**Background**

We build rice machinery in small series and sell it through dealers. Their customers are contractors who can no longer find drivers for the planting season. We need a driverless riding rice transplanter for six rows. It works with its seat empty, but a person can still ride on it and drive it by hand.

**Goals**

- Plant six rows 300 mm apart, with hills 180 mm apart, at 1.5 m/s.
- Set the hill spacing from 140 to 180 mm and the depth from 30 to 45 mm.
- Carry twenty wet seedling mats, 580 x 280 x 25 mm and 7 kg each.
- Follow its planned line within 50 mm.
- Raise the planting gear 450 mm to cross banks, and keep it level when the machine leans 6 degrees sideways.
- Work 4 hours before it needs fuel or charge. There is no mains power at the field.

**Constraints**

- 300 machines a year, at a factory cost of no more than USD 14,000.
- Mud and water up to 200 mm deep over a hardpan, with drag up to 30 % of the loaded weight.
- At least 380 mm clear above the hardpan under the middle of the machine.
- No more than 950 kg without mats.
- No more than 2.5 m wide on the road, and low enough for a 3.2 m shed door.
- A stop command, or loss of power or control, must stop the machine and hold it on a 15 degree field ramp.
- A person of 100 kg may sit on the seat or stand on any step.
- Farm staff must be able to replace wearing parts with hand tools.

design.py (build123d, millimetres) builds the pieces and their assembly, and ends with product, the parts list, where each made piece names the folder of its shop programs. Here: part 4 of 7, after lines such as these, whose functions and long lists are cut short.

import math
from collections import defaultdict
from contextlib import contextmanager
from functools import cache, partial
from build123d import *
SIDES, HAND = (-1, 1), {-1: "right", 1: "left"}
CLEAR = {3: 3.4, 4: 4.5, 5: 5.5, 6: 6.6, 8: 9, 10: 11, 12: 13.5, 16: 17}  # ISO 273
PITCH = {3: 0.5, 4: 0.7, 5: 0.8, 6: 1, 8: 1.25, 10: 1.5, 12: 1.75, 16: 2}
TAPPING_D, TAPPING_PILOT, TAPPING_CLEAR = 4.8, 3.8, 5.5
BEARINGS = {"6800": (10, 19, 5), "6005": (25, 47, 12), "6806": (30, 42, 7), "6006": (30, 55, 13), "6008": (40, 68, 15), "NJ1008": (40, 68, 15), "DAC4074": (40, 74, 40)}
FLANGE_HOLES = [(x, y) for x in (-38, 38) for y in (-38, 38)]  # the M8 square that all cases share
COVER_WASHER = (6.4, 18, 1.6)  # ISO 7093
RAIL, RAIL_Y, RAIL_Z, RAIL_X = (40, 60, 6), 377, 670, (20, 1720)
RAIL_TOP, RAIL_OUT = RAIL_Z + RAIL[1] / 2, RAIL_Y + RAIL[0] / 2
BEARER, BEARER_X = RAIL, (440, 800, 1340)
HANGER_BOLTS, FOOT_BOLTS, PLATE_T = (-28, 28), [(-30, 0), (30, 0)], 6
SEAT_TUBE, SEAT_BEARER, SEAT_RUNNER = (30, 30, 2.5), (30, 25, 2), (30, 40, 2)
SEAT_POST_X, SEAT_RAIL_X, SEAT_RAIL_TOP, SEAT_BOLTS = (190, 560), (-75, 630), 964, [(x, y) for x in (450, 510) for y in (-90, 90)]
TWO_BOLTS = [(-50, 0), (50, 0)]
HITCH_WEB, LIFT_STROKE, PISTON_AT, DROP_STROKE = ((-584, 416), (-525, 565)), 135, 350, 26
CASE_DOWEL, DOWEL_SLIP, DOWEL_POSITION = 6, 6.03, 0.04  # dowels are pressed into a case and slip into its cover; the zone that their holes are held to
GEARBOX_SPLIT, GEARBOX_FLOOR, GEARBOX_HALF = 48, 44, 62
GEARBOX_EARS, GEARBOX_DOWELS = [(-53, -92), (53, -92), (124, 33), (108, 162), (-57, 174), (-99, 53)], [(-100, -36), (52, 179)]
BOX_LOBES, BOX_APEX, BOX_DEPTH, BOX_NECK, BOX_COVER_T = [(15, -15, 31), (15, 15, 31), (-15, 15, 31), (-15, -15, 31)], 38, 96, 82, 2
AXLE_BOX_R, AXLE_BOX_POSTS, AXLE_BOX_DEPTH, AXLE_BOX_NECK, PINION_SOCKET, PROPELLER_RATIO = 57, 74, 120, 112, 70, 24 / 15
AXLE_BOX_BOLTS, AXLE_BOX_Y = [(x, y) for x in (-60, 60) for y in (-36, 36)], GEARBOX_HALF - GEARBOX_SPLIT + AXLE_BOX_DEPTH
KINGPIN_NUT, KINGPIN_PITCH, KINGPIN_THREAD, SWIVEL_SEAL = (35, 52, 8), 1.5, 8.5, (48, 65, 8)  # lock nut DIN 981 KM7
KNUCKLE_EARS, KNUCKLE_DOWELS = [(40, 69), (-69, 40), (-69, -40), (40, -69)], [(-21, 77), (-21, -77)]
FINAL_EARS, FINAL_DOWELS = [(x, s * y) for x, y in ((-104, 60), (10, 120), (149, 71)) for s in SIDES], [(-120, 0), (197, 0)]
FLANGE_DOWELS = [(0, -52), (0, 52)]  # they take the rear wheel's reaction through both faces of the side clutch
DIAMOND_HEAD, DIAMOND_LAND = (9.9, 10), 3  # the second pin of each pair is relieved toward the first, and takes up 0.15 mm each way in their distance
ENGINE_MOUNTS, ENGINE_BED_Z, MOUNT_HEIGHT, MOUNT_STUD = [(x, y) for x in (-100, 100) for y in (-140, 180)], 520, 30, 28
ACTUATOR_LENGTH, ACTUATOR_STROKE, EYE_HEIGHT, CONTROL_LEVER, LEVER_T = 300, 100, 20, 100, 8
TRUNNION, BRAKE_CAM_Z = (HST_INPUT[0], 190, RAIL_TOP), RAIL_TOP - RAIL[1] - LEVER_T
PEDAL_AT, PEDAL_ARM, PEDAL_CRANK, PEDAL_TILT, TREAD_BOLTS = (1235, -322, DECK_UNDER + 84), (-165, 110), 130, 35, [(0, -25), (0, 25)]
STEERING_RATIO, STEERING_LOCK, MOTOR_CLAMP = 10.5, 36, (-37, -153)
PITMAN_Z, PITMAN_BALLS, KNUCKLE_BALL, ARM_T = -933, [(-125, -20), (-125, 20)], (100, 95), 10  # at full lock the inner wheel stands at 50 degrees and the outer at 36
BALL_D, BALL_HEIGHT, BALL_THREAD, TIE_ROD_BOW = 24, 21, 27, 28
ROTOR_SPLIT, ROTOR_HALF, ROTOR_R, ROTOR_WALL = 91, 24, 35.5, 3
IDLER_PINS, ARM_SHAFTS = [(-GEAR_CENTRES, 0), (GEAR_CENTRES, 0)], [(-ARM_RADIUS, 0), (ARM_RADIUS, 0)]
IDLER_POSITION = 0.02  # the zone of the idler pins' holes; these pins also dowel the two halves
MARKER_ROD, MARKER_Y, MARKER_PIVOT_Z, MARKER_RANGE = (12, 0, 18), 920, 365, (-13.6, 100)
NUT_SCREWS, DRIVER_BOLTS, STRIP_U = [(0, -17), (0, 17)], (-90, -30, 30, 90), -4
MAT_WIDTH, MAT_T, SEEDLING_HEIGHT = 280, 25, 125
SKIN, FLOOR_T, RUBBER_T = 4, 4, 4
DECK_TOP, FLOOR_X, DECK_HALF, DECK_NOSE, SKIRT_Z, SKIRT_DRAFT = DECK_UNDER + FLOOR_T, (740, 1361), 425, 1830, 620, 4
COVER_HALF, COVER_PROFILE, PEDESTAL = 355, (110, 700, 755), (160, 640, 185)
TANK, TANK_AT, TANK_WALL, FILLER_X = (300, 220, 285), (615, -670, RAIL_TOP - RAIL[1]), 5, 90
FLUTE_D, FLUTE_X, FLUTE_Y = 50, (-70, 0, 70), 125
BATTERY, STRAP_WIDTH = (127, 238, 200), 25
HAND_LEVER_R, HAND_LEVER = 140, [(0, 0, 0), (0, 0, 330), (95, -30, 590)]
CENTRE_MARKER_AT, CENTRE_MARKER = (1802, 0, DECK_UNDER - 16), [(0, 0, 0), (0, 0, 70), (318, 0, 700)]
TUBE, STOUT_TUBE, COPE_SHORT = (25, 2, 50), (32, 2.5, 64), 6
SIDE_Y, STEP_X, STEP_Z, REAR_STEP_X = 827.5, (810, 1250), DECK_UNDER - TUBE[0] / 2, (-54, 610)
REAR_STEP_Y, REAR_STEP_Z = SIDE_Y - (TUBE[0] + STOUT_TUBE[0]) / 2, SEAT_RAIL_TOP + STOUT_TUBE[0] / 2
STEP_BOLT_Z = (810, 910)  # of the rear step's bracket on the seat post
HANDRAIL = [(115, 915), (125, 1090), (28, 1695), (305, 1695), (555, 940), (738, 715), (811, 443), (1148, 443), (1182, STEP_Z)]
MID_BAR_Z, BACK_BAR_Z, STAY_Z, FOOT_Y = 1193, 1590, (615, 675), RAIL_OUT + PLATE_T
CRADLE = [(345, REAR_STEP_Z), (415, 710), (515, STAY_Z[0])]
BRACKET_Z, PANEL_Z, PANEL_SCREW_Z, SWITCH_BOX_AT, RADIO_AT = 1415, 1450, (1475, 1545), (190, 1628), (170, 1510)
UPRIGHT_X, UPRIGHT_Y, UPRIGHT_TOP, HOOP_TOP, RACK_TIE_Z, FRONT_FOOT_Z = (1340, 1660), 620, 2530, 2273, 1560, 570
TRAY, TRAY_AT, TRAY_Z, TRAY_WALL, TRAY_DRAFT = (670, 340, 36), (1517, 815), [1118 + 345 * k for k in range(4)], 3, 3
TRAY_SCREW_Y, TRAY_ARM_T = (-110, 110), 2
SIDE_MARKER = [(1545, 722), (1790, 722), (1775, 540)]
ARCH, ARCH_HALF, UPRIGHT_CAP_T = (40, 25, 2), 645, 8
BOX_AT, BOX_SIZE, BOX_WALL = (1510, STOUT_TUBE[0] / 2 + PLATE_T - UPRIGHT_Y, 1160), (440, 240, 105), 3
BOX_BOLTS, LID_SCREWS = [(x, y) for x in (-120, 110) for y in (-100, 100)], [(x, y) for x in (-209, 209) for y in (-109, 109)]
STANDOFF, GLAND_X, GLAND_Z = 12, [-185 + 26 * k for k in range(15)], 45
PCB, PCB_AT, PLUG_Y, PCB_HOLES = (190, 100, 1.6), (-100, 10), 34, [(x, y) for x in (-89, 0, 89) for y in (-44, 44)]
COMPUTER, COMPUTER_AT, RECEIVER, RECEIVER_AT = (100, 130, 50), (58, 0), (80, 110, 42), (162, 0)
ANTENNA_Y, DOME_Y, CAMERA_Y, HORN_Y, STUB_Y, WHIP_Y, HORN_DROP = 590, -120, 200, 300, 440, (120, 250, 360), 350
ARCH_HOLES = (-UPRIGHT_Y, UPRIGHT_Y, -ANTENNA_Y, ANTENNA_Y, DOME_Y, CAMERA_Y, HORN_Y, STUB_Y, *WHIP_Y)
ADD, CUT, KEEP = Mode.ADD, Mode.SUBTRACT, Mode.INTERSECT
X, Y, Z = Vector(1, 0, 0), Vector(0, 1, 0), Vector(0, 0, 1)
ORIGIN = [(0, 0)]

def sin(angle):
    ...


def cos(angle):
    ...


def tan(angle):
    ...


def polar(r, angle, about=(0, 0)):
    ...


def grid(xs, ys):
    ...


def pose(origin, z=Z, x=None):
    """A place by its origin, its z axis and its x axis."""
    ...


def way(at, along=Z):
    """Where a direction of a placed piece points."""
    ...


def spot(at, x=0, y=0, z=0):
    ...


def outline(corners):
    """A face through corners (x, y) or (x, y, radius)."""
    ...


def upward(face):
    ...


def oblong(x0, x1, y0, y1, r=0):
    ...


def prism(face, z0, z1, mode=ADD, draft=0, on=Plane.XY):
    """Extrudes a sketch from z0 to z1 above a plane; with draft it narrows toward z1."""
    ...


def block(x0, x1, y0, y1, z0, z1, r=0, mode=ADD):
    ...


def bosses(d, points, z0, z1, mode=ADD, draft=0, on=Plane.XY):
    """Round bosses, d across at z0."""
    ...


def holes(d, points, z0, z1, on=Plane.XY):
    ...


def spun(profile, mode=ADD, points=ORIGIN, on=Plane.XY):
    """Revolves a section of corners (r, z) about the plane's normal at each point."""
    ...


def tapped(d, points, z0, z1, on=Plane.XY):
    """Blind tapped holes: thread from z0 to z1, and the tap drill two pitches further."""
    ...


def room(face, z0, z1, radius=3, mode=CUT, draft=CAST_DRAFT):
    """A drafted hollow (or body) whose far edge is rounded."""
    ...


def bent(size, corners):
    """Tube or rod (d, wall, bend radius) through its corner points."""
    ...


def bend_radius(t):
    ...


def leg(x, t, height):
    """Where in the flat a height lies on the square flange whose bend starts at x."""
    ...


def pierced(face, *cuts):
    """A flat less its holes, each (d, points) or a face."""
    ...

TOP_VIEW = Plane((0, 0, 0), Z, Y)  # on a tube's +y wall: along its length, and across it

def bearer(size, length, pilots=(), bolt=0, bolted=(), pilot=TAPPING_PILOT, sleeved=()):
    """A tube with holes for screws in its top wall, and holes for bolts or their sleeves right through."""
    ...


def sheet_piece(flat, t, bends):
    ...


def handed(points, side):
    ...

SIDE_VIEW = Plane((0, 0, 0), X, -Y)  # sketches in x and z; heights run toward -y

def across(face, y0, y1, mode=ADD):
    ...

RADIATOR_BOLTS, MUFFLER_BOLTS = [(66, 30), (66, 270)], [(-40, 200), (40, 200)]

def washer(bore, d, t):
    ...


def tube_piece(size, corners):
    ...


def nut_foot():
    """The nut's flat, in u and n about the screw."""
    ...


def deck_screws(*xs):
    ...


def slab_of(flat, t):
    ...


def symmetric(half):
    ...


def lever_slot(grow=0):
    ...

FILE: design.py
@cache
def make_floor():
    (rear, front), out, r = FLOOR_X, SIDE_Y + 4, TUBE[2] + 4
    flat = symmetric([(rear, DECK_HALF, 10), (STEP_X[0] - 4, DECK_HALF, 10), (STEP_X[0] - 4, out, r), (STEP_X[1] + 4, out, r), (STEP_X[1] + 4, DECK_HALF, 20), (front, DECK_HALF, 4),
                      (front, 215, 4), (1322, 215, 6), (1322, 160, 20), (1180, 160, 40)])
    key_holes = grid([TRUNNION[0] - ACTUATOR_LENGTH, TRUNNION[0]], [TRUNNION[1] + CONTROL_LEVER])  # over the speed actuator's screws
    pedal_slot = oblong(PEDAL_AT[0] - 30, PEDAL_AT[0] + 62, PEDAL_AT[1] - LEVER_T - 3, PEDAL_AT[1] + 3, 4)
    return slab_of(pierced(flat, lever_slot(), pedal_slot, (20, key_holes), (CLEAR[6], deck_screws(*BEARER_X[1:]))), FLOOR_T)


def tread_mat(length, width):
    """A rubber mat with drain slots."""
    count = int((length - 50) // 40)
    slots = [oblong(x - 5, x + 5, 28 - width / 2, width / 2 - 28, 4) for k in range(count) for x in [40 * (k - (count - 1) / 2)]]
    return slab_of(pierced(oblong(-length / 2, length / 2, -width / 2, width / 2, 35), *slots), RUBBER_T)


@cache
def make_floor_mat():
    return tread_mat(700, 310)


@cache
def make_step_mat():
    return tread_mat(400, 380)


@cache
def make_rear_step_mat():
    return tread_mat(620, 370)


@cache
def make_rear_step_plate():
    half = (REAR_STEP_X[1] - REAR_STEP_X[0]) / 2
    flat = outline([(-half - 16, COVER_HALF + 2, 5), (half + 16, COVER_HALF + 2, 5), (half + 16, REAR_STEP_Y + 8, 75), (-half - 16, REAR_STEP_Y + 8, 75)])
    return slab_of(pierced(flat, (CLEAR[8], grid([-half, half], [RAIL_Y]))), FLOOR_T)


@cache
def make_seat():
    def padded(corners, half, radius):
        solid = prism(outline(corners), -half, half, Mode.PRIVATE, on=SIDE_VIEW)
        return solid.fillet(radius, solid.edges().group_by(Axis.Y)[0] + solid.edges().group_by(Axis.Y)[-1])

    with BuildPart() as p:
        add(padded([(400, 0, 30), (835, 0, 30), (825, 75, 30), (480, 185, 80), (420, 385, 30), (345, 375, 30)], 225, 24))
        add(padded([(450, 55, 60), (950, 45, 45), (950, 480, 45), (375, 480, 45)], 180, 40), mode=CUT)
        holes(8, SEAT_BOLTS, 0, 20)
    return p.part

def tank_body(inset=0):
    x, y, z = (size / 2 - inset for size in TANK)
    middle = TANK[2] / 2
    with BuildPart() as p:
        for s in SIDES:
            prism(oblong(-x, x, -y, y, 35 - inset), middle, middle + s * z, draft=1.5)
        fillet(p.edges().group_by(Axis.Z)[0] + p.edges().group_by(Axis.Z)[-1], 24 - inset)
        r = FLUTE_D / 2 + inset
        spun([(0, -1), (r, -1), (r - (middle + 1) * tan(1.5), middle), (r, TANK[2] + 1), (0, TANK[2] + 1)], CUT, grid(FLUTE_X, (-FLUTE_Y, FLUTE_Y)))
    return p.part


@cache
def make_fuel_tank():
    with BuildPart() as p:
        add(tank_body())
        add(tank_body(TANK_WALL), mode=CUT)
        holes(45, [(FILLER_X, -45)], TANK[2] - 10, TANK[2])
        holes(20, [(-FILLER_X, 45)], TANK[2] - 10, TANK[2])
    return p.part


@cache
def make_filler_cap():
    with BuildPart() as p:
        spun([(0, -14), (21, -14), (23.4, -8), (22.8, -6), (22.8, 0), (30, 0), (30, 20, 5), (0, 20)])
        block(-24, 24, -5, 5, 20, 34, 4)
    return p.part


@cache
def make_fuel_pickup():
    with BuildPart() as p:
        spun([(0, 15 - TANK[2]), (4, 15 - TANK[2]), (4, -12), (10.8, -8), (10.3, -6), (10.3, 0), (15, 0), (15, 18, 4), (0, 18)])
    return p.part


def strap(corners):
    inner = outline(corners)
    with BuildPart() as p:
        prism(pierced(upward(Face(inner.outer_wire().offset_2d(1.5))), inner), -STRAP_WIDTH / 2, STRAP_WIDTH / 2)
    return p.part


@cache
def make_tank_strap():
    half = TANK[0] / 2
    return strap([(-half, -PLATE_T, 22), (half, -PLATE_T, 22), (half, TANK[2], 24), (-half, TANK[2], 24)])


@cache
def make_battery_strap():
    half = BATTERY[0] / 2 + 0.6
    return strap([(-half, -PLATE_T), (half, -PLATE_T), (half, BATTERY[2]), (-half, BATTERY[2])])


@cache
def make_battery():
    x, y, z = BATTERY
    with BuildPart() as p:
        block(-x / 2, x / 2, -y / 2, y / 2, 0, z, 6)
        bosses(17, [(35, -95), (35, 95)], z, z + 22)
    return p.part


@cache
def make_earth_lug():
    with BuildPart() as p:
        block(-8, 16, -7, 7, 0, 3, 3)
        bosses(11, [(0, 6)], 14, 36, on=Plane.YZ)
        holes(CLEAR[6], ORIGIN, 0, 3)
    return p.part


def hand_lever_path():
    return (16, 0, 40), HAND_LEVER


@cache
def make_hand_lever():
    with BuildPart() as p:
        bent(*hand_lever_path())
        tapped(10, ORIGIN, 0, 25)
    return p.part


@cache
def make_lever_knob():
    with BuildPart() as p:
        spun([(7.75, 0), (14, 0), (32, 45, 25), (22, 72, 14), (0, 72), (0, 30), (7.75, 30)])
    return p.part


def centre_marker_path():
    return (8, 0, 20), CENTRE_MARKER


@cache
def make_centre_marker():
    return tube_piece(*centre_marker_path())


@cache
def make_marker_flag():
    with BuildPart() as p:
        spun([(3.85, 0), (9, 0), (11, 120, 5), (0, 120), (0, 60), (3.85, 60)])
        across(outline([(-7, 15), (-7, 85), (-105, -20, 8), (-80, -45, 8)]), -2, 2)
    return p.part


# ======== Tubes: each is (size, corners, bores); a bore is (d, a point on its axis, its axis), and at an end it copes the tube
def short(corners, start=0, end=0):
    points = [Vector(p) for p in corners]
    return [points[0] + (points[1] - points[0]).normalized() * start, *points[1:-1], points[-1] + (points[-2] - points[-1]).normalized() * end]


def bored_tube(size, corners, bores=()):
    with BuildPart() as p:
        bent(size, corners)
        for d, at, axis in bores:
            holes(d, ORIGIN, -size[0], size[0], pose(at, axis))
    return p.part


def rail_x(k, z):
    """Where the handrail's run k crosses a height."""
    (x0, z0), (x1, z1) = HANDRAIL[k:k + 2]
    return x0 + (x1 - x0) * (z - z0) / (z1 - z0)


def rail_way(k):
    (x0, z0), (x1, z1) = HANDRAIL[k:k + 2]
    return Vector(x1 - x0, 0, z1 - z0).normalized()


def panel_screws():
    return [(rail_x(k, z), z) for k in (1, 3) for z in PANEL_SCREW_Z]


def handrail_tube():
    behind = rail_way(1).cross(Y)
    return TUBE, short(HANDRAIL, end=COPE_SHORT), [(TUBE[0], HANDRAIL[-1], X), (CLEAR[6], (rail_x(1, BACK_BAR_Z), BACK_BAR_Z), (behind.X, behind.Z)), *[(TAPPING_PILOT, at, Z) for at in panel_screws()]]


def straight_tube(size, length, start=None, end=None, bores=()):
    """Along z; start, end: (d, axis) of the tube that it is coped to."""
    copes = [(cope[0], (0, 0, z), cope[1]) for cope, z in ((start, 0), (end, length)) if cope]
    return size, short([(0, 0, 0), (0, 0, length)], COPE_SHORT * bool(start), COPE_SHORT * bool(end)), [*copes, *bores]


def mid_bar_tube():
    return straight_tube(TUBE, rail_x(3, MID_BAR_Z) - rail_x(1, MID_BAR_Z), *[(TUBE[0], (rail_way(k).Z, 0, rail_way(k).X)) for k in (1, 3)])


def step_stay_tube():
    return straight_tube(TUBE, SIDE_Y - FOOT_Y, end=(TUBE[0], X))


def back_bar_tube():
    return straight_tube(TUBE, 2 * (SIDE_Y + 20), bores=[(CLEAR[6], (0, 0, z), X) for z in (20, 2 * SIDE_Y + 20)])


def rack_tie_tube():
    return straight_tube(TUBE, UPRIGHT_X[1] - UPRIGHT_X[0], (STOUT_TUBE[0], X), (STOUT_TUBE[0], X))


def hoop_of(xs, inner, outer):
    half = (xs[1] - xs[0]) / 2
    return [(-half, inner), (-half, outer), (half, outer), (half, inner)]


def step_frame_tube():
    return TUBE, hoop_of(STEP_X, FOOT_Y, SIDE_Y), []


def rear_step_frame_tube():
    corners = hoop_of(REAR_STEP_X, COVER_HALF + 2, REAR_STEP_Y)
    return STOUT_TUBE, corners, [(CLEAR[8], (x, RAIL_Y), Z) for x, _ in corners[1:3]]


def tank_guard_tube():
    corners = [*CRADLE, (rail_x(5, STAY_Z[0]), STAY_Z[0])]
    return TUBE, short(corners, 2 * COPE_SHORT, COPE_SHORT), [(STOUT_TUBE[0], corners[0], X), (TUBE[0], corners[-1], Z)]


def rack_upright_tube():
    return STOUT_TUBE, [(FOOT_Y, RAIL_Z), (UPRIGHT_Y, RAIL_Z), (UPRIGHT_Y, UPRIGHT_TOP)], []


def rack_hoop_tube(side):
    x, y = UPRIGHT_X[1], side * UPRIGHT_Y
    corners = [(x, side * (FOOT_Y + PLATE_T), FRONT_FOOT_Z), (x, y, FRONT_FOOT_Z), (x, y, HOOP_TOP), (UPRIGHT_X[0], y, HOOP_TOP)]
    return STOUT_TUBE, short(corners, end=COPE_SHORT), [(STOUT_TUBE[0], corners[-1], Z), (MARKER_ROD[0] + 0.2, (x, y, SIDE_MARKER[0][1]), X)]


@cache
def make_handrail():
    return bored_tube(*handrail_tube())


@cache
def make_mid_bar():
    return bored_tube(*mid_bar_tube())


@cache
def make_step_stay():
    return bored_tube(*step_stay_tube())


@cache
def make_back_bar():
    return bored_tube(*back_bar_tube())


@cache
def make_rack_tie():
    return bored_tube(*rack_tie_tube())


@cache
def make_step_frame():
    return bored_tube(*step_frame_tube())


@cache
def make_rear_step_frame():
    return bored_tube(*rear_step_frame_tube())


@cache
def make_tank_guard():
    return bored_tube(*tank_guard_tube())


@cache
def make_rack_upright():
    return bored_tube(*rack_upright_tube())


@cache
def make_right_rack_hoop():
    return bored_tube(*rack_hoop_tube(-1))


@cache
def make_left_rack_hoop():
    return bored_tube(*rack_hoop_tube(1))


def side_marker_path():
    return MARKER_ROD, SIDE_MARKER


@cache
def make_side_marker():
    return tube_piece(*side_marker_path())


@cache
def make_step_foot():
    return slab_of(pierced(outline([(-98, -78, 15), (-20, -78, 15), (44, -25, 10), (44, 88, 6), (-30, 88, 6), (-98, 28, 15)]), (CLEAR[8], FOOT_BOLTS)), PLATE_T)


@cache
def make_step_bracket():
    """In y and z: carries the rear step's outer run from the seat post, over the tyre."""
    inner, outer, top, under = RAIL_Y - SEAT_TUBE[0] / 2, REAR_STEP_Y - STOUT_TUBE[0] / 2, REAR_STEP_Z + STOUT_TUBE[0] / 2, SEAT_RAIL_TOP - SEAT_TUBE[1] - 2
    flat = outline([(inner, STEP_BOLT_Z[0] - 18, 6), (RAIL_OUT, STEP_BOLT_Z[0] - 18, 10), (520, 940, 80), (outer, SEAT_RAIL_TOP + 4), (outer, top), (RAIL_OUT, top), (RAIL_OUT, under, 4), (inner, under, 6)])
    return slab_of(pierced(flat, (CLEAR[8], grid([RAIL_Y], STEP_BOLT_Z))), PLATE_T)


@cache
def make_step_skirt():
    """The fin under the rear step's corner."""
    return slab_of(outline([(0, 0), (85, -42, 8), (115, -42, 8), (125, 0)]), 3)


@cache
def make_rack_foot():
    return slab_of(pierced(oblong(-43, 43, -28, 28, 8), (CLEAR[8], FOOT_BOLTS), (8, ORIGIN)), PLATE_T)


def box_bolts(at):
    return [(at[0] + x, at[1]) for x, _ in TWO_BOLTS]


@cache
def make_rail_panel():
    top = HANDRAIL[2][1] - 5
    flat = outline([(rail_x(1, PANEL_Z) - 9, PANEL_Z, 5), (rail_x(3, PANEL_Z) + 9, PANEL_Z, 5), (rail_x(3, top) + 9, top, 55), (rail_x(1, top) - 9, top, 55)])
    return slab_of(pierced(flat, (CLEAR[6], box_bolts(SWITCH_BOX_AT)), (TAPPING_CLEAR, panel_screws())), 2)


@cache
def make_rail_bracket():
    return slab_of(pierced(oblong(-40, 40, -35, 35, 6), (CLEAR[8], grid([-26, 26], [-23, 23]))), FLOOR_T)


@cache
def make_spare_mat():
    """Rolled up, with its leaves outward."""
    with BuildPart() as p:
        crest = [polar(118 - 16 * (k % 2) + 5 * k % 13, 7.5 * k - 15, (0, 58)) for k in range(29)]
        across(outline([(-85, 0), (85, 0), *crest]), -MAT_WIDTH / 2, MAT_WIDTH / 2)
    return p.part


@cache
def make_nursery_trays():
    with BuildPart() as p:
        block(-98, 98, -158, 158, 0, 245, 15)
        add([prism(oblong(-108, 108, -168, 168, 25), z, z + 7, Mode.PRIVATE) for z in range(18, 245, 20)])
    return p.part


@cache
def make_radio_plate():
    flat = outline([(rail_x(k, z) + 9 * (k - 2), z, 5) for k, z in ((1, PANEL_Z), (3, PANEL_Z), (3, 1565), (1, 1565))])
    return slab_of(pierced(flat, (CLEAR[6], box_bolts(RADIO_AT)), (TAPPING_CLEAR, panel_screws())), 2)


def switch_hood_flat():
    """A roof over the switch box; its long flange lies behind the panel."""
    start = 42 - bend_radius(1.5)
    flat = oblong(leg(-start, 1.5, 52), leg(start, 1.5, 120), -78, 78, 6)
    return pierced(flat, (CLEAR[6], [(leg(start, 1.5, 104), x) for x, _ in TWO_BOLTS])), 1.5, [(-start, 90), (start, 90)]


@cache
def make_switch_hood():
    return sheet_piece(*switch_hood_flat())


# ======== Racks
def tray_arm_flat():
    """Upside down: the shelf lies under the tray, and the tapered web against the upright."""
    start, t, reach = STOUT_TUBE[0] / 2 - bend_radius(TRAY_ARM_T), TRAY_ARM_T, TRAY_AT[1] - UPRIGHT_Y
    flat = outline([(-10, 30, 3), (leg(start, t, 12), 30), (leg(start, t, 12), -12, 3), (leg(start, t, 90), -12, 5), (leg(start, t, 90), 15, 5), (leg(start, t, 24), reach + 135, 5), (-10, reach + 135, 3)])
    return pierced(flat, (TAPPING_PILOT, [(0, reach + y) for y in TRAY_SCREW_Y])), t, [(start, 90)]


@cache
def make_tray_arm():
    return sheet_piece(*tray_arm_flat())


def tray_screws():
    return grid([x - TRAY_AT[0] for x in UPRIGHT_X], TRAY_SCREW_Y)


def tray_block(inset, top):
    """The tray's outside or inside, drawn up to a height."""
    x, y = (size / 2 - inset + (top - TRAY[2]) * tan(TRAY_DRAFT) for size in TRAY[:2])
    return prism(oblong(-x, x, -y, y, 22 + y - TRAY[1] / 2), top, inset, Mode.PRIVATE, TRAY_DRAFT)


@cache
def tray_moulding():
    """A latticed floor in a rim that rises to a grip on each side and a lug at each corner; the ends are open for the scoop."""
    half, rim = TRAY[0] / 2, TRAY[2]
    with BuildPart() as p:
        add(tray_block(0, rim + 30))
        add(tray_block(TRAY_WALL, rim + 30), mode=CUT)
        edge = [(half + 9, -1), (half + 9, rim + 10), (half - 50, rim + 10, 10), (half - 65, rim), (95, rim), (70, rim + 24, 12)]
        across(outline(edge + [(-x, *rest) for x, *rest in edge[::-1]]), -200, 200, KEEP)
        add([prism(oblong(s * (half - 45), s * (half + 45), -75, 75, 20), rim + 11, -1, Mode.PRIVATE, TRAY_DRAFT) for s in SIDES], mode=CUT)
        add([prism(oblong(x - 17, x + 17, y - 20, y + 20), TRAY_WALL + 1, -1, Mode.PRIVATE, TRAY_DRAFT) for x in range(-105, 106, 42) for y in range(-120, 121, 48)], mode=CUT)
    return p.part


@cache
def make_seedling_tray():
    with BuildPart() as p:
        add(tray_moulding())
        holes(TAPPING_CLEAR, tray_screws(), 0, TRAY_WALL)
    return p.part


@cache
def make_upright_cap():
    return slab_of(pierced(oblong(-20, 20, -20, 20, 8), (8, ORIGIN)), UPRIGHT_CAP_T)


@cache
def make_side_bracket():
    return slab_of(pierced(oblong(-14, 135, -18, 18, 8), (CLEAR[8], [(115, 0)])), PLATE_T)


# ======== Guidance kit
BOX = pose(BOX_AT, Y)
DISPLAY_BRACKET = pose((UPRIGHT_X[0] - STOUT_TUBE[0] / 2, -UPRIGHT_Y, 1450), -X, Y)
LAMP_BRACKET = pose((UPRIGHT_X[1], STOUT_TUBE[0] / 2 - UPRIGHT_Y, 930), Y)


@cache
def make_arch():
    return bearer(ARCH, 2 * ARCH_HALF, sleeved=[ARCH_HALF + y for y in ARCH_HOLES])


def stud(length=ARCH[1] + 13):
    bosses(8, ORIGIN, 0, -length)


@cache
def make_gnss_antenna():
    with BuildPart() as p:
        spun([(0, 0), (11, 0), (11, 48), (30, 52), (76, 78, 3), (74, 90, 6), (40, 106, 90), (0, 106)])
        bosses(14, [(-42, 0)], 40, 65)  # TNC socket
        stud()
    return p.part


@cache
def make_whip_aerial():
    with BuildPart() as p:
        spun([(0, 0), (14, 0), (12, 15), (4, 35), (1.8, 40), (1.8, 230), (4, 232), (4, 268), (1.8, 270), (1.8, 310), (0, 310)])
        stud()
    return p.part


@cache
def make_stub_aerial():
    with BuildPart() as p:
        spun([(0, 0), (15, 0), (15, 20), (8, 28), (6, 200, 4), (0, 200)])
        stud()
    return p.part


@cache
def make_dome_camera():
    with BuildPart() as p:
        spun([(0, 0), (50, 0), (52, 50), (42, 52), (42, 98, 40), (0, 98)])
        block(24, 70, -40, 40, -75, 4, 14)  # its junction box stands in front of the arch
        stud()
    return p.part


@cache
def make_row_camera():
    with BuildPart() as p:
        bosses(14, ORIGIN, 0, 130)
        bosses(48, ORIGIN, -40, 60, on=pose((0, 0, 135), (cos(50), 0, sin(50))))
        stud()
    return p.part


@cache
def make_horn_stalk():
    with BuildPart() as p:
        bosses(16, ORIGIN, 0, HORN_DROP)
        tapped(8, ORIGIN, 0, 20)
        tapped(8, ORIGIN, HORN_DROP, HORN_DROP - 20)
    return p.part


@cache
def make_horn():
    with BuildPart() as p:
        spun([(0, -35), (55, -35, 30), (72, 0), (72, 18), (64, 18), (20, -5), (20, 12, 8), (0, 12)], on=pose((0, 0, 80), -Y))
        bosses(18, ORIGIN, 0, 16)
        stud(16)
    return p.part


@cache
def make_display():
    with BuildPart() as p:
        bosses(34, ORIGIN, 0, 45)
        block(-95, 165, -85, 85, 45, 95, 14)
        block(-78, 148, -68, 68, 93, 95, 3, CUT)
        stud(18)
    return p.part


@cache
def make_front_lamp():
    with BuildPart() as p:
        bosses(24, ORIGIN, 0, 8)
        block(-50, 55, -58, 58, 8, 88, 16)
        for k in range(5):
            block(-50, -38, -36 + 16 * k, -28 + 16 * k, 8, 88, mode=CUT)
        stud(18)
    return p.part


def flanged_box(half_x, half_y, depth):
    room(oblong(-half_x, half_x, -half_y, half_y, 10), 0, depth, 4, ADD, 1)
    holes(6, TWO_BOLTS, 0, 14)


@cache
def make_switch_box():
    with BuildPart() as p:
        flanged_box(74, 45, 66)
        bosses(15, grid([-8, 20, 48], [-26, -2]), 66, 72)
        holes(22, [(-48, -14)], 36, 66)
    return p.part


@cache
def make_stop_button():
    with BuildPart() as p:
        spun([(0, -28), (11, -28), (11, 0), (14, 0), (14, 14), (20, 16), (20, 28, 9), (0, 28)])
    return p.part


@cache
def make_radio():
    with BuildPart() as p:
        flanged_box(75, 85, 55)
        bosses(12, [(40, 50)], 80, 190, on=TOP_VIEW)
    return p.part


@cache
def make_fuse_box():
    with BuildPart() as p:
        block(-62, 62, -30, 30, 0, 10, 6)
        room(oblong(-38, 38, -70, 70, 8), 0, 70, 4, ADD, 1)
        holes(CLEAR[6], TWO_BOLTS, 0, 10)
    return p.part


@cache
def make_box_strap():
    return slab_of(pierced(oblong(UPRIGHT_X[0] - BOX_AT[0] - 15, UPRIGHT_X[1] - BOX_AT[0] + 15, -15, 15, 5), (6, [(x, 0) for x, _ in BOX_BOLTS[::2]])), PLATE_T)


def module_screws(size, at=(0, 0)):
    return [(at[0], at[1] + s * (size[1] / 2 + 7)) for s in SIDES]


def module_bosses():
    return module_screws(COMPUTER, COMPUTER_AT) + module_screws(RECEIVER, RECEIVER_AT)


def board_bosses():
    return [(PCB_AT[0] + x, PCB_AT[1] + y) for x, y in PCB_HOLES]


@cache
def make_control_box():
    x, y, depth = BOX_SIZE[0] / 2, BOX_SIZE[1] / 2, BOX_SIZE[2]
    glands = grid([GLAND_Z], GLAND_X)
    with BuildPart() as p:
        block(-x, x, -y, y, 0, depth, 10)
        block(BOX_WALL - x, x - BOX_WALL, BOX_WALL - y, y - BOX_WALL, BOX_WALL, depth, 7, CUT)
        bosses(18, LID_SCREWS, BOX_WALL, depth)
        bosses(7, board_bosses(), BOX_WALL, STANDOFF)
        bosses(12, module_bosses(), BOX_WALL, STANDOFF)
        bosses(20, glands, y, y + 18, on=TOP_VIEW)
        holes(11, glands, y - BOX_WALL, y + 18, TOP_VIEW)
        holes(CLEAR[6], BOX_BOLTS, 0, BOX_WALL)
        holes(5, LID_SCREWS, depth - 16, depth)
        holes(3, board_bosses(), BOX_WALL, STANDOFF)
        holes(4, module_bosses(), BOX_WALL, STANDOFF)
    return p.part


@cache
def make_control_box_lid():
    with BuildPart() as p:
        room(oblong(-BOX_SIZE[0] / 2, BOX_SIZE[0] / 2, -BOX_SIZE[1] / 2, BOX_SIZE[1] / 2, 10), 0, 8, 3, ADD)
        holes(CLEAR[5], LID_SCREWS, 0, 8)
    return p.part


@cache
def make_sealing_washer():
    return washer(6.7, 11, 1)


def module(size):
    x, y, depth = size[0] / 2, size[1] / 2, size[2]
    with BuildPart() as p:
        block(-x, x, -y, y, 0, depth, 5)
        block(-14, 14, -y - 14, y + 14, 0, 3, 4)
        for k in range(-3, 4):
            block(10 * k - 2.5, 10 * k + 2.5, -y, y, depth - 6, depth, mode=CUT)
        holes(CLEAR[4], module_screws(size), 0, 3)
    return p.part


@cache
def make_computer():
    return module(COMPUTER)


@cache
def make_receiver():
    return module(RECEIVER)


@cache
def make_drive_board():
    return slab_of(pierced(oblong(-PCB[0] / 2, PCB[0] / 2, -PCB[1] / 2, PCB[1] / 2), (3.2, PCB_HOLES)), PCB[2])


# ======== Parts list
TEAL, WHITE, BLACK = "#12a3b0 plastic", "#f0f0ec plastic", "black plastic"
DARK_PAINT, WHITE_PAINT = "#33353a paint", "#eeeeea paint"
S235, S355, GEAR_STEEL, SHAFT_STEEL, A356 = "mild steel S235", "structural steel S355", "case-hardening steel 16MnCr5", "alloy steel 42CrMo4", "aluminium A356"
pieces = {}


def made(material, finish, *names, **more):
    for name in names:
        pieces[name] = {"folder": name.lower().replace(" ", "_"), "material": material, "finish": finish, **more}


def bought(name, what, finish, grams=None, threads=(), material="steel", **more):
    pieces[name] = {"bought": what, "finish": finish, "material": material, **more}
    pieces[name].update({key: value for key, value in (("grams", grams), ("threads", list(threads))) if value})


def threads(d, points, z0, z1, on=Plane.XY, male=False, pitch=None):
    at = on.location if isinstance(on, Plane) else on
    return [{"male": male, "d": d, "pitch": pitch or PITCH[d], "from": spot(at, *p, z0), "to": spot(at, *p, z1)} for p in points]
made(S235, DARK_PAINT, "Frame rail", "Cross member", "Rear cross member", "Nose bearer", "Engine bearer", "Engine hanger", "Seat post", "Step post", "Seat rail", "Seat bearer", "Seat runner", "Steering bracket",
     "Speed anchor", "Brake anchor", "Equipment tray", "Tank shelf", "Tower plate", "Lower link", "Upper link", "Link tie", "Hitch plate", "Hitch web", "Roll housing", "Hitch ear", "Axle sleeve", "Long sleeve", "Middle sleeve")
made("phosphor bronze", "bronze", "Lower bush", "Upper bush", "Roll bush")
made(SHAFT_STEEL, "zinc steel", "Long pin", "Short pin")
CYLINDER = f"hydraulic cylinder 50/25 x {LIFT_STROKE}, 14 MPa"
bought("Lift cylinder", CYLINDER, DARK_PAINT, 4800)
bought("Piston rod", CYLINDER, "chrome", 1900)
bought("Lift valve", "proportional 4/3 solenoid valve 12 V 2 A with load-holding check", "aluminium", 2800)
made(A356, "aluminium", "Right gearbox half", "Left gearbox half")
made(A356, DARK_PAINT, "Bevel box", "Knuckle", "Knuckle cover", "Final case", "Final cover")
made(GEAR_STEEL, "steel", "HST pinion", "Counter wheel", "Counter pinion", "Axle wheel", "Final pinion", "Final wheel")
made(SHAFT_STEEL, "blackened steel", "Right half shaft", "Left half shaft", "Countershaft", "Kingpin shaft", "Propeller shaft", "Rear cross shaft", "Planting shaft", "Front wheel shaft", "Rear wheel shaft", "Kingpin")
made(S235, DARK_PAINT, "Box lid", "Box cover", "Box plate", "Axle tube", "Axle flange", "Axle hanger", "Wheel hub", "Front disc", "Front rim", "Rear hoop")
made(S355, DARK_PAINT, "Rear spider")
made("aluminium 6061-T6", "aluminium", "Neck cap")
made(S235, "zinc steel", "Control lever", "Brake lever")
made(S355, "zinc steel", "Pitman arm", "Knuckle lever")
made(S235, DARK_PAINT, "Brake pedal", "Pedal boss", "Pedal tread", "Short axle tube")
made("rubber NR", "black rubber", "Front tyre", "Rear tyre")
MITRE_SET, BEVEL_SET = "forged, case-hardened bevel gearbox set, module 4, 15:15", "forged, case-hardened bevel reducer set, module 3, 13:39"
ENGINE = "three-cylinder diesel engine 0.78 l, 14.4 kW at 3200 rpm, with starter, stop solenoid, electronic governor on CAN and alternator 12 V 60 A"
HST = "hydrostatic transmission: variable pump and axial piston motor 21 cm3, 45 N m, with return-to-neutral spring, charge and implement pump 14 MPa, sump and filter"
STEERING_UNIT = "steering column with hydraulic torque generator, planetary reducer 10.5:1 and absolute angle encoder"
STEERING_MOTOR = "hollow-shaft steering motor 12 V, 10 N m rated, 20 N m peak, 100 rpm, with CAN driver and encoder"
ACTUATOR = "ball screw actuator 12 V 3 A, 500 N, 100 mm stroke, 20 mm/s, with potentiometer and electromagnetic clutch 0.5 A: its rod runs free without current"
ROLL_ACTUATOR = "linear actuator 12 V 3 A, 1000 N, 100 mm stroke, 12 mm/s, self-locking, with potentiometer"
BRAKE, SIDE_CLUTCH = "wet multi-disc brake 400 N m with cam shaft", "multi-disc side clutch 200 N m with cable release"
PLANTING_CLUTCH = "solenoid planting clutch 12 V 2 A with slip clutch 90 N m and five-step change gearbox 1.4:1, 1.65:1, 1.88:1, 2.12:1 and 2.45:1"
TIE_ROD, PILLOW = "bowed tie rod 20 mm with two sealed steering ball joints, 24 mm balls on fitted M12 studs", "pillow block UCP204 with 17 mm hexagon bore and set screws"
for name in ("Mitre gear", "Through mitre gear"):
    bought(name, MITRE_SET, "steel")
AXLE_BOX = "sealed hollow-shaft bevel gearbox 400 N m, module 4, 24:15, each gear in two taper roller bearings"
bought("Axle bevel box", AXLE_BOX, DARK_PAINT, None, threads(8, FLANGE_HOLES, AXLE_BOX_DEPTH - BOX_APEX, AXLE_BOX_DEPTH - BOX_APEX - 20), "aluminium")
for name in ("Front crown gear", "Rear crown gear", "Propeller pinion"):
    bought(name, AXLE_BOX, "steel")
bought("Bevel pinion", BEVEL_SET, "steel")
bought("Crown wheel", BEVEL_SET, "steel")
bought("Differential", "limited-slip bevel differential 750 N m with output sleeve on its cage", "steel", 1900)
bought("Circlip", "circlip DIN 471 45 x 1.75", "blackened steel", 8, material="spring steel", flexible=True)
for name, size in BEARINGS.items():
    kind = {"NJ1008": "cylindrical roller bearing NJ1008", "DAC4074": "sealed double-row hub bearing DAC4074"}.get(name, f"sealed ball bearing {name}-2RS")
    for ring in ("Outer", "Inner"):
        pieces[f"{ring} ring {name}"] = {"bought": f"BEARING {name}"} if size[0] <= 25 else {"bought": "{}, {} x {} x {}".format(kind, *size), "finish": "steel", "material": "bearing steel 100Cr6"}
pieces["Kingpin"]["threads"] = threads(KINGPIN_NUT[0], ORIGIN, KINGPIN_THREAD, 0, male=True, pitch=KINGPIN_PITCH)
bought("Kingpin nut", "self-locking slotted nut KM7, M35 x 1.5", "steel", None, threads(KINGPIN_NUT[0], ORIGIN, 0, KINGPIN_NUT[2], pitch=KINGPIN_PITCH))
bought("Swivel seal", "lip seal 48 x 65 x 8", "black rubber", 20, material="rubber NBR")
bought("Neck seal", "lip seal 28 x 47 x 7", "black rubber", 12, material="rubber NBR")
bought("Grease cap", "pressed steel grease cap for a 58 mm bore", "zinc steel")
bought("Hub washer", "washer ISO 7093 M12", "zinc steel")
bought("Mud seal", "multi-lip shaft seal 40 x 62 x 7", "black rubber", 30, material="rubber NBR")
bought("Engine", ENGINE, "#4a4d52 paint", 80000, threads(8, RADIATOR_BOLTS, 175, 155, SIDE_VIEW) + threads(8, MUFFLER_BOLTS, 85, 65, Plane.YZ), "cast iron")
bought("Crankshaft", ENGINE, "steel")
bought("Radiator", "radiator 230 x 400 x 40 with two electric fans 12 V 80 W and thermostat switch, filled", "black paint", 9000, material="aluminium")
bought("Muffler", "muffler with heat shield and tail pipe", "blackened steel", 3500)
bought("Engine mount", "rubber-metal mount 40 x 30 with M10 x 28 studs", "black rubber", 130, threads(10, ORIGIN, 0, -MOUNT_STUD, male=True) + threads(10, ORIGIN, MOUNT_HEIGHT, MOUNT_HEIGHT + MOUNT_STUD, male=True))
bought("Engine pulley", "taper-lock pulley 3 x SPA 100", "blackened steel", material="cast iron")
bought("HST pulley", "taper-lock pulley 3 x SPA 125", "blackened steel", material="cast iron")
bought("Drive belt", "cogged wedge belt XPA 950", "black rubber", 105, material="rubber")
TENSIONER = "sprung belt tensioner with 100 mm roller"
bought("Belt tensioner", TENSIONER, DARK_PAINT)
bought("Belt roller", TENSIONER, BLACK, material="PA6")
bought("HST", HST, "aluminium", 14000, material="aluminium")
bought("HST input shaft", HST, "steel")
bought("HST output shaft", HST, "steel", None, threads(8, ORIGIN, 0, 21))
bought("HST trunnion", HST, "steel", None, threads(10, ORIGIN, LEVER_T - 0.5, LEVER_T + 14, male=True))
bought("Brake", BRAKE, DARK_PAINT, 7000, threads(8, AXLE_BOX_BOLTS, GEARBOX_HALF, 42, SIDE_VIEW) + threads(8, FLANGE_HOLES, -GEARBOX_HALF, -42, SIDE_VIEW), "cast iron")
bought("Brake hub", BRAKE, "steel")
bought("Brake cam", BRAKE, "steel", None, threads(10, ORIGIN, LEVER_T - 0.5, LEVER_T + 14, male=True))
bought("Side clutch", SIDE_CLUTCH, DARK_PAINT, 3000, threads(8, FLANGE_HOLES, 0, 10), "cast iron")
bought("Side clutch hub", SIDE_CLUTCH, "steel")
for length in (20, 28):
    bought(f"Diamond pin 10x{length}", f"hardened diamond locating pin, shank 10 m6, head {DIAMOND_HEAD[0]} x {DIAMOND_HEAD[1]}, {length} long", "steel")
bought("Planting clutch", PLANTING_CLUTCH, "aluminium", 4500, material="aluminium")
bought("Clutch input", PLANTING_CLUTCH, "steel")
bought("Clutch output", PLANTING_CLUTCH, "steel")
bought("Pillow block", PILLOW, DARK_PAINT, 550, material="cast iron")
bought("Pillow insert", PILLOW, "steel")
bought("Actuator", ACTUATOR, "aluminium", 950, material="aluminium")
bought("Actuator rod", ACTUATOR, "chrome", 200)
bought("Roll actuator", ROLL_ACTUATOR, "aluminium", 1000, material="aluminium")
bought("Roll actuator rod", ROLL_ACTUATOR, "chrome", 200)
bought("Brake spring", "extension spring 3.2 x 28, free length 165, 1.9 N/mm, initial tension 35 N", "zinc steel", 200, material="spring steel")
bought("Pedal switch", "pedal pad with foot switch IP67, NC contact 12 V 5 A", BLACK, 120, threads(6, TREAD_BOLTS, 0, 10), "PA6")
bought("Shoulder screw", "shoulder screw ISO 7379 10 x 20, M8", "blackened steel", None, threads(8, ORIGIN, 0, -11, male=True))
bought("Steering unit", STEERING_UNIT, DARK_PAINT, 9500, material="cast iron")
bought("Steering column", STEERING_UNIT, "steel", None, threads(12, ORIGIN, -26, -8, male=True))
bought("Steering output", STEERING_UNIT, "steel", None, threads(12, ORIGIN, PITMAN_Z, PITMAN_Z + 30))
bought("Steering motor", STEERING_MOTOR, "#4b3a38 paint", 3700, threads(8, [MOTOR_CLAMP], -1, -14, SIDE_VIEW), "aluminium")
bought("Steering rotor", STEERING_MOTOR, "steel", 800)
bought("Steering wheel", "steering wheel 390 mm", "#3c3e42 plastic", 1400, material="PP")
bought("Tie rod", TIE_ROD, "zinc steel")
bought("Ball stud", TIE_ROD, "zinc steel", None, threads(12, ORIGIN, -BALL_HEIGHT - ARM_T, -BALL_HEIGHT - BALL_THREAD, male=True))
made(A356, "aluminium", "Chain case half")
made(A356, "aluminium", "Inner rotor case", "Outer rotor case", "Planting arm")
made("sintered steel", "steel", "Idler gear", "Oval gear", "Cam plate", "Rod yoke")
made("phosphor bronze", "bronze", "Cam")
made(GEAR_STEEL, "steel", "Sun gear")
made("steel C45", "steel", "Sprocket")
made(SHAFT_STEEL, "steel", "Arm shaft")
made(SHAFT_STEEL, "blackened steel", "Rotor shaft")
made(S235, "zinc steel", "Sun flange", "Arm cover", "Roll washer")
made("stainless steel 304", "stainless steel", "Pusher", "Push rod")
made("stainless steel 420", "stainless steel", "Needle")
made("spring steel", "steel", "Upper rod spring", "Lower rod spring")
bought("Planting chain", "roller chain ISO 606 08B-1, 72 links", "blackened steel", 650)
bought("Chain tensioner", "leaf spring chain tensioner 180 x 14 x 0.8, free rise 20", "blackened steel", material="spring steel", flexible=True)
bought("Feed chain tensioner", "leaf spring chain tensioner 60 x 14 x 0.8, free rise 7.5", "blackened steel", material="spring steel", flexible=True)
bought("Sprocket seal", "lip seal 25 x 35 x 4", "black rubber", 4, material="rubber NBR")
bought("Wide washer", "washer ISO 7093 M8", "zinc steel")
bought("Rod seal", "lip seal 8 x 12 x 3", "black rubber", 1, material="rubber NBR")
bought("Felt ring", "greased felt ring 54 x 60 x 2", "#d8d2c0 rubber", 1, material="felt")
bought("Rod buffer", "rubber buffer washer 8 x 12 x 3.2", "black rubber", 1, material="rubber NBR")
bought("Hard dowel 4x28", "hardened dowel pin ISO 8734 4 x 28", "steel")
made(S235, "#b9b6b0 paint", "Planting beam", "Top bar", "Guide arm", "Stay", "Case lug", "Shaft hanger", "Roll plate", "Roll lug", "Side guard", "Marker plate", "Marker rest", "Marker finger", "Line marker", "Float arm", "Depth lever")
made(S355, "#b9b6b0 paint", "Roll spindle", "Depth shaft")
made(S355, DARK_PAINT, "Side plate", "Lamp stalk")
made(S235, "zinc steel", "Feed cam", "Shuttle driver", "Float bracket", "Feed lever", "Lever hub", "Nut strip")
made(GEAR_STEEL, "steel", "Roller journal")
made("stainless steel 304", "stainless steel", "Roller stub", "Retainer bar", "Mat retainer")
made(A356, "aluminium", "Feed case half")
made(SHAFT_STEEL, "blackened steel", "Cross shaft")
made("aluminium 6063-T6", "aluminium", "Guide rail", "Lower slide rail", "Upper slide rail", "Platform rail", "Feed roller", "Short feed roller")
made("acetal (POM)", BLACK, "Slide shoe", "Slide liner", "Roller hanger")
made("PP", "#d5d3c8 plastic", "Lane")
made("ASA", TEAL, "Right side board", "Left side board")
made("HDPE", "#4a4540 plastic", "Float")
CARDAN, FEED_SCREW = "telescopic cardan shaft 120 N m", "self-reversing lead screw 25 x 28, stroke 280, with follower nut"
for name in ("Front yoke", "Rear yoke", "Cardan cross", "Cardan tube", "Cardan bar"):
    bought(name, CARDAN, "blackened steel")
bought("Feed screw", FEED_SCREW, "steel")
bought("Feed nut", FEED_SCREW, "steel", None, threads(6, NUT_SCREWS, 0, -8.5, nut_foot()))
bought("Feed chain", "roller chain ISO 606 08B-1, 33 links with one cranked link", "blackened steel", 300)
bought("Flanged bush", "flanged plain bearing 12 x 14 x 8", BLACK, material="acetal (POM)")
bought("Feed belt", "studded mat feed belt 80 x 486, toothed inside", "black rubber", material="rubber")
bought("Freewheel", "drawn-cup roller clutch HF3020", "steel", 50)
bought("Hub seal", "lip seal 30 x 37 x 4", "black rubber", 3, material="rubber NBR")
bought("Feed spring", "extension spring 1 x 10, free length 95, 0.25 N/mm", "stainless steel", 12, material="stainless steel 304", flexible=True)
bought("Clamp lever", "adjustable clamping lever 80 mm, M8 x 16", BLACK, 110, threads(8, ORIGIN, 0, -16, male=True))
bought("Well nut", "rubber well nut M5 with brass insert", "black rubber", 3, threads(5, ORIGIN, -5, -14), "rubber EPDM")
bought("Pivot screw", "shoulder screw 8 x 36.5, M6", "stainless steel", None, threads(6, ORIGIN, -36.5, -47, male=True))
bought("Marker tip", "push-on marker tip for 12 mm rod", "#e0483c plastic", 30, material="TPE")
bought("Tube plug", "ribbed plug for tube 25 x 2", BLACK, 4, material="LDPE")
bought("Shaft plug", "ribbed plug for tube 25 x 3", BLACK, 4, material="LDPE")
bought("Beam plug", "ribbed plug for square tube 60 x 60 x 5", BLACK, 15, material="LDPE")
FLOAT_SENSOR = "sealed Hall position sensor 5 V with sprung plunger, 19 mm stroke"
bought("Float sensor", FLOAT_SENSOR, BLACK, 60, material="PA6")
bought("Sensor plunger", FLOAT_SENSOR, "stainless steel", material="stainless steel 304")
bought("Tilt sensor", "sealed inclination sensor 5 V", BLACK, 40, material="PA6")
bought("Work lamp", "LED work lamp 12 V 18 W", "#3b3a44 plastic", 450, threads(8, ORIGIN, 0, -16, male=True), "aluminium")
bought("Seedling mats", "rice seedling mats 580 x 280, end to end", "#6d9a2c plastic", 10000, material="soil", prop=True)
RACK_PAINT = "#55575c paint"
made("ASA", TEAL, "Bonnet")
made("ASA", "#55535a plastic", "Column cover", "Dash cowl", "Bonnet crown")
made("ASA", WHITE, "Front deck", "Rear cover")
made("resin", "#e4eaee plastic", "Right lens", "Left lens")
made(S235, WHITE_PAINT, "Floor", "Pedal lug", "Step bracket", "Step skirt", "Rear step plate", "Rail bracket", "Switch hood", "Radio plate")
made("rubber EPDM", "#12a3b0 rubber", "Floor mat", "Step mat", "Rear step mat", "Deck mat")
bought("Instrument panel", "instrument panel 12 V 3 W with fuel gauge and six warning lamps, on adhesive foam", "#b4b1b8 plastic", 150, material="PC")
made("rubber EPDM", "black rubber", "Bumper pad")
made("HDPE", "#47484e plastic", "Fuel tank")
made("PP", TEAL, "Seedling tray")
made(S235, DARK_PAINT, "Bonnet post", "Post cap", "Hand lever", "Centre marker")
made(S355, WHITE_PAINT, "Handrail", "Mid bar", "Step stay", "Back bar", "Step frame", "Rear step frame", "Tank guard", "Step foot")
made(S235, "#b9a193 paint", "Rail panel")
made(S355, RACK_PAINT, "Rack tie", "Rack upright", "Right rack hoop", "Left rack hoop", "Rack foot")
made(S235, RACK_PAINT, "Tray arm", "Upright cap", "Side bracket", "Side marker")
bought("Seat", "pan seat with four M8 inserts", "#5c5d63 plastic", 5000, threads(8, SEAT_BOLTS, 0, 20), "PP")
bought("Filler cap", "barbed, vented rubber filler cap 45 mm", BLACK, 60, material="rubber NBR")
bought("Fuel pickup", "fuel pickup in a barbed grommet, with strainer and return, for 8 mm hose", BLACK, 50, material="rubber NBR")
bought("Tank strap", "webbing lashing strap 25 x 1200", BLACK, 60, material="PP", flexible=True)
bought("Battery strap", "webbing lashing strap 25 x 700", BLACK, 40, material="PP", flexible=True)
bought("Battery", "lead-acid starter battery 12 V 45 Ah", BLACK, 12500, material="PP")
bought("Cover washer", "washer ISO 7093 M6", "zinc steel")
bought("Earth lug", "tinned cable lug 35 mm2, M6", "zinc steel", 12, material="copper")
bought("Spare mat", "rice seedling mat, rolled", "#4f7426 plastic", 5000, material="soil", prop=True)
bought("Nursery trays", "stack of emptied nursery trays", "#8a7d78 plastic", 2000, material="PP", prop=True)
bought("Lever knob", "push-on lever knob for 16 mm rod", "#5a4636 plastic", 80, material="TPE")
bought("Marker flag", "push-on sighting flag for 8 mm rod", "#e0483c plastic", 40, material="TPE")
for name in ("Right head lamp", "Left head lamp"):
    bought(name, "LED head lamp 12 V 3 W in a ribbed 24 mm grommet", "chrome", 50, material="silicone")
made(S235, RACK_PAINT, "Arch", "Short sleeve", "Box strap")
made("aluminium 6061-T6", "aluminium", "Horn stalk")
made("FR4", "green plastic", "Drive board")
ARCH_STUD, SHORT_STUD = threads(8, ORIGIN, 0, -ARCH[1] - 13, male=True), threads(8, ORIGIN, 0, -18, male=True)
ENCLOSURE = "enclosure 440 x 240 x 113, IP66, with gasket and M16 cable glands"
bought("GNSS antenna", "multi-band GNSS antenna 150 mm, 5 V, on its post", WHITE, 500, ARCH_STUD, "ASA")
bought("Whip aerial", "4G whip aerial", "#8a8d92 paint", 60, ARCH_STUD)
bought("Stub aerial", "UHF aerial for the correction link", BLACK, 90, ARCH_STUD, "PA6")
bought("Dome camera", "dome camera 12 V 5 W", WHITE, 650, ARCH_STUD, "aluminium")
bought("Row camera", "bullet camera 12 V 3 W on its stem", "#4b4a52 paint", 300, ARCH_STUD, "aluminium")
bought("Horn", "warning horn 12 V 20 W", "#b4b1b8 plastic", 500, threads(8, ORIGIN, 0, -16, male=True), "ABS")
bought("Display", "10 inch touch terminal 12 V 12 W with its mount", BLACK, 1400, SHORT_STUD, "PC-ABS")

bought("Front lamp", "LED flood lamp 12 V 27 W", "#4b4a4e paint", 700, SHORT_STUD, "aluminium")
bought("Switch box", "control station IP65 with key switch and six buttons, 12 V", "#6b6a72 plastic", 450, threads(6, TWO_BOLTS, 0, 14) + threads(22, [(-48, -14)], 66, 36, pitch=1), "PC")
bought("Stop button", "emergency stop button 22 mm, two NC contacts 10 A", "#c0281e plastic", 60, threads(22, ORIGIN, 0, -28, male=True, pitch=1), "PA6")
bought("Radio", "remote-control receiver 12 V with NC stop relay", "#d9dfee plastic", 600, threads(6, TWO_BOLTS, 0, 14), "PC")
bought("Fuse box", "fuse and relay box 12 V: main fuse 80 A, eight blade fuses, starter relay, 80 A key relay and two 70 A stop relays in series", BLACK, 640, material="PA6")
bought("Control box", ENCLOSURE, "#8798ac plastic", 2000, threads(5, LID_SCREWS, BOX_SIZE[2], BOX_SIZE[2] - 16) + threads(3, board_bosses(), STANDOFF, BOX_WALL) + threads(4, module_bosses(), STANDOFF, BOX_WALL), "PC")
bought("Control box lid", ENCLOSURE, "#8798ac plastic", 700, material="PC")
bought("Sealing washer", "bonded sealing washer M6, 6.7 x 11 x 1", "zinc steel")
bought("Computer", "fanless guidance computer 12 V 15 W with CAN and 4G modem", "black paint", 700, material="aluminium")
bought("Receiver", "dual-antenna RTK receiver with inertial unit, 12 V 4 W", "aluminium", 400, material="aluminium")


def dowelled(points, z=3, position=DOWEL_POSITION):
    """A case half's dowel holes, reamed in the set-up that cuts its joint face and bearing seats."""
    return {"features": [{"at": [x, y, z], "size": "H7", "position": position} for x, y in points]}


tolerances = {"Left gearbox half": dowelled(handed(GEARBOX_DOWELS, 1)), "Right gearbox half": dowelled(GEARBOX_DOWELS),
              "Knuckle": dowelled(KNUCKLE_DOWELS), "Knuckle cover": dowelled(KNUCKLE_DOWELS), "Final case": dowelled(FINAL_DOWELS), "Final cover": dowelled(FINAL_DOWELS),
              **{half: dowelled(IDLER_PINS, ROTOR_HALF - ROTOR_WALL, IDLER_POSITION) for half in ("Inner rotor case", "Outer rotor case")}}


# ======== Laying out: each call places a copy, gives it to a body and adds its step to the order of assembly
places, bodies, order = defaultdict(list), defaultdict(list, frame=[]), []
joins, joints, loops, couples, followers, springs, stops, drives, cables = ([] for _ in range(9))
benches = [order]


def copy(piece, at, body="frame", **held):
    """held: the kind of join, and the copy or copies that it is made with."""
    places[piece].append(at)
    name = f"{piece}-{len(places[piece])}"
    bodies[body].append(name)
    for kind, others in held.items():
        joins.extend([name, other, kind] for other in ([others] if isinstance(others, str) else others))
    return name


def put(names, source=None, travel=150, **more):
    step = {"put": [names] if isinstance(names, str) else list(names), **more}
    benches[-1].append(step if source is None else {**step, "from": Vector(source).normalized(), "travel": travel})
    return names


def fit(piece, at, body="frame", source=None, travel=150, **held):
    return put(copy(piece, at, body, **held), source, travel)


@contextmanager
def bench(name, source=None, travel=150, **more):
    """What is fitted inside is built aside, and then put in as one."""
    benches.append([])
    yield
    steps = benches.pop()
    benches[-1].append({"group": name, "steps": steps})
    put("@" + name, source, travel, **more)


def fasten(piece, standard, length, at, points, body):
    pieces[piece] = {"bought": standard}
    return put([copy(piece, at * Pos(*p), body) for p in points], way(at), length + 2)


def sideways(*moves, lift=0):
    """What was put in last comes round a corner: one move for all of its copies, or one for each."""
    step = benches[-1].pop()
    for names, move in zip([step["put"]] if len(moves) == 1 else step["put"], moves):
        put(names, path=[step["from"] * (lift or step["travel"]), move])


def nuts(d, at, points=ORIGIN, body="frame"):
    return fasten(f"Nut M{d}", f"ISO7040 M{d}", 2.5 * d, at, points, body)


def bolts(d, length, at, points=ORIGIN, body="frame", grip=None):
    """Hexagon bolts with their heads on the place's xy plane; with a grip, lock nuts that far below."""
    names = fasten(f"Bolt M{d}x{length}", f"ISO4017 M{d}x{length}", length, at, points, body)
    if grip:
        nuts(d, at * Pos(0, 0, -grip) * Rot(180, 0, 0), [(x, -y) for x, y in points], body)
    return names


def cover_bolts(length, at, points, grip=None):
    """M6 bolts through plastic, with a wide washer under each head and nut."""
    under = at * Pos(0, 0, -(grip or 0)) * Rot(180, 0, 0)
    for face, spots in [(at, points), (under, [(x, -y) for x, y in points])][:2 if grip else 1]:
        put([copy("Cover washer", face * Pos(*p)) for p in spots], way(face), 20)
    bolts(6, length, at * Pos(0, 0, COVER_WASHER[2]), points, grip=grip and grip + 2 * COVER_WASHER[2])


def screws(d, length, at, points=ORIGIN, body="frame"):
    return fasten(f"Screw M{d}x{length}", f"ISO4762 M{d}x{length}", length, at, points, body)


def tapping_screws(length, at, points=ORIGIN, body="frame"):
    return fasten(f"Tapping screw {length}", f"TAPPING {TAPPING_D}x{length}", length, at, points, body)


def dowels(d, length, at, points, body, host):
    pieces[f"Dowel {d}x{length}"] = {"bought": f"ISO2338 {d}x{length}"}
    return put([copy(f"Dowel {d}x{length}", at * Pos(*p), body, press=host) for p in points], way(at), length + 5)


def flange_pins(length, at, host):
    """A round dowel and a diamond pin for one face of a side clutch."""
    dowels(10, length, at, FLANGE_DOWELS[:1], "frame", host)
    fit(f"Diamond pin 10x{length}", at * Pos(*FLANGE_DOWELS[1]), "frame", way(at), length + 5, press=host)


def bearing(name, at, body, housing, inner_body):
    """A bearing, pressed into its housing from the place's +z; gives the inner ring."""
    return put([copy(f"Outer ring {name}", at, body, press=housing), copy(f"Inner ring {name}", at, inner_body)], way(at), 110)[1]


def shaft_in_blind_seat(piece, at, body, name, seat, on, housing, travel):
    """The bearing is pressed onto its shaft on the bench, and the two drop into the housing, which is warmed to 100 C; gives the shaft."""
    with bench(f"{body} with its bearing", way(seat), travel):
        shaft = fit(piece, at, body)
        put([copy(f"Outer ring {name}", seat, on, press=housing), copy(f"Inner ring {name}", seat, body, press=shaft)], -way(seat), 30)
    return shaft


def joint(name, on, at, axis, kind="hinge", **more):
    """The joint has the name of the body that it moves."""
    joints.append({"name": name, "type": kind, "on": on, "moves": name, "at": Vector(at), "axis": Vector(axis), **more})
    return name


def couple(follows, drive, ratio, between, **more):
    couples.append({"follows": follows, "drive": drive, "between": between, **({"ratio": ratio} if ratio else {}), **more})


def lengthwise(x, y, z):
    """For a tube that runs forward, with its +y wall on top."""
    return pose((x, y, z), X, Y)


def crosswise(x, y, z):
    """For a tube that runs to the left, with its +y wall on top."""
    return pose((x, y, z), Y, -X)


def upright(x, y, z, t):
    """For a plate that is drawn in x and z, with its middle at y."""
    return pose((x, y + t / 2, z), -Y)
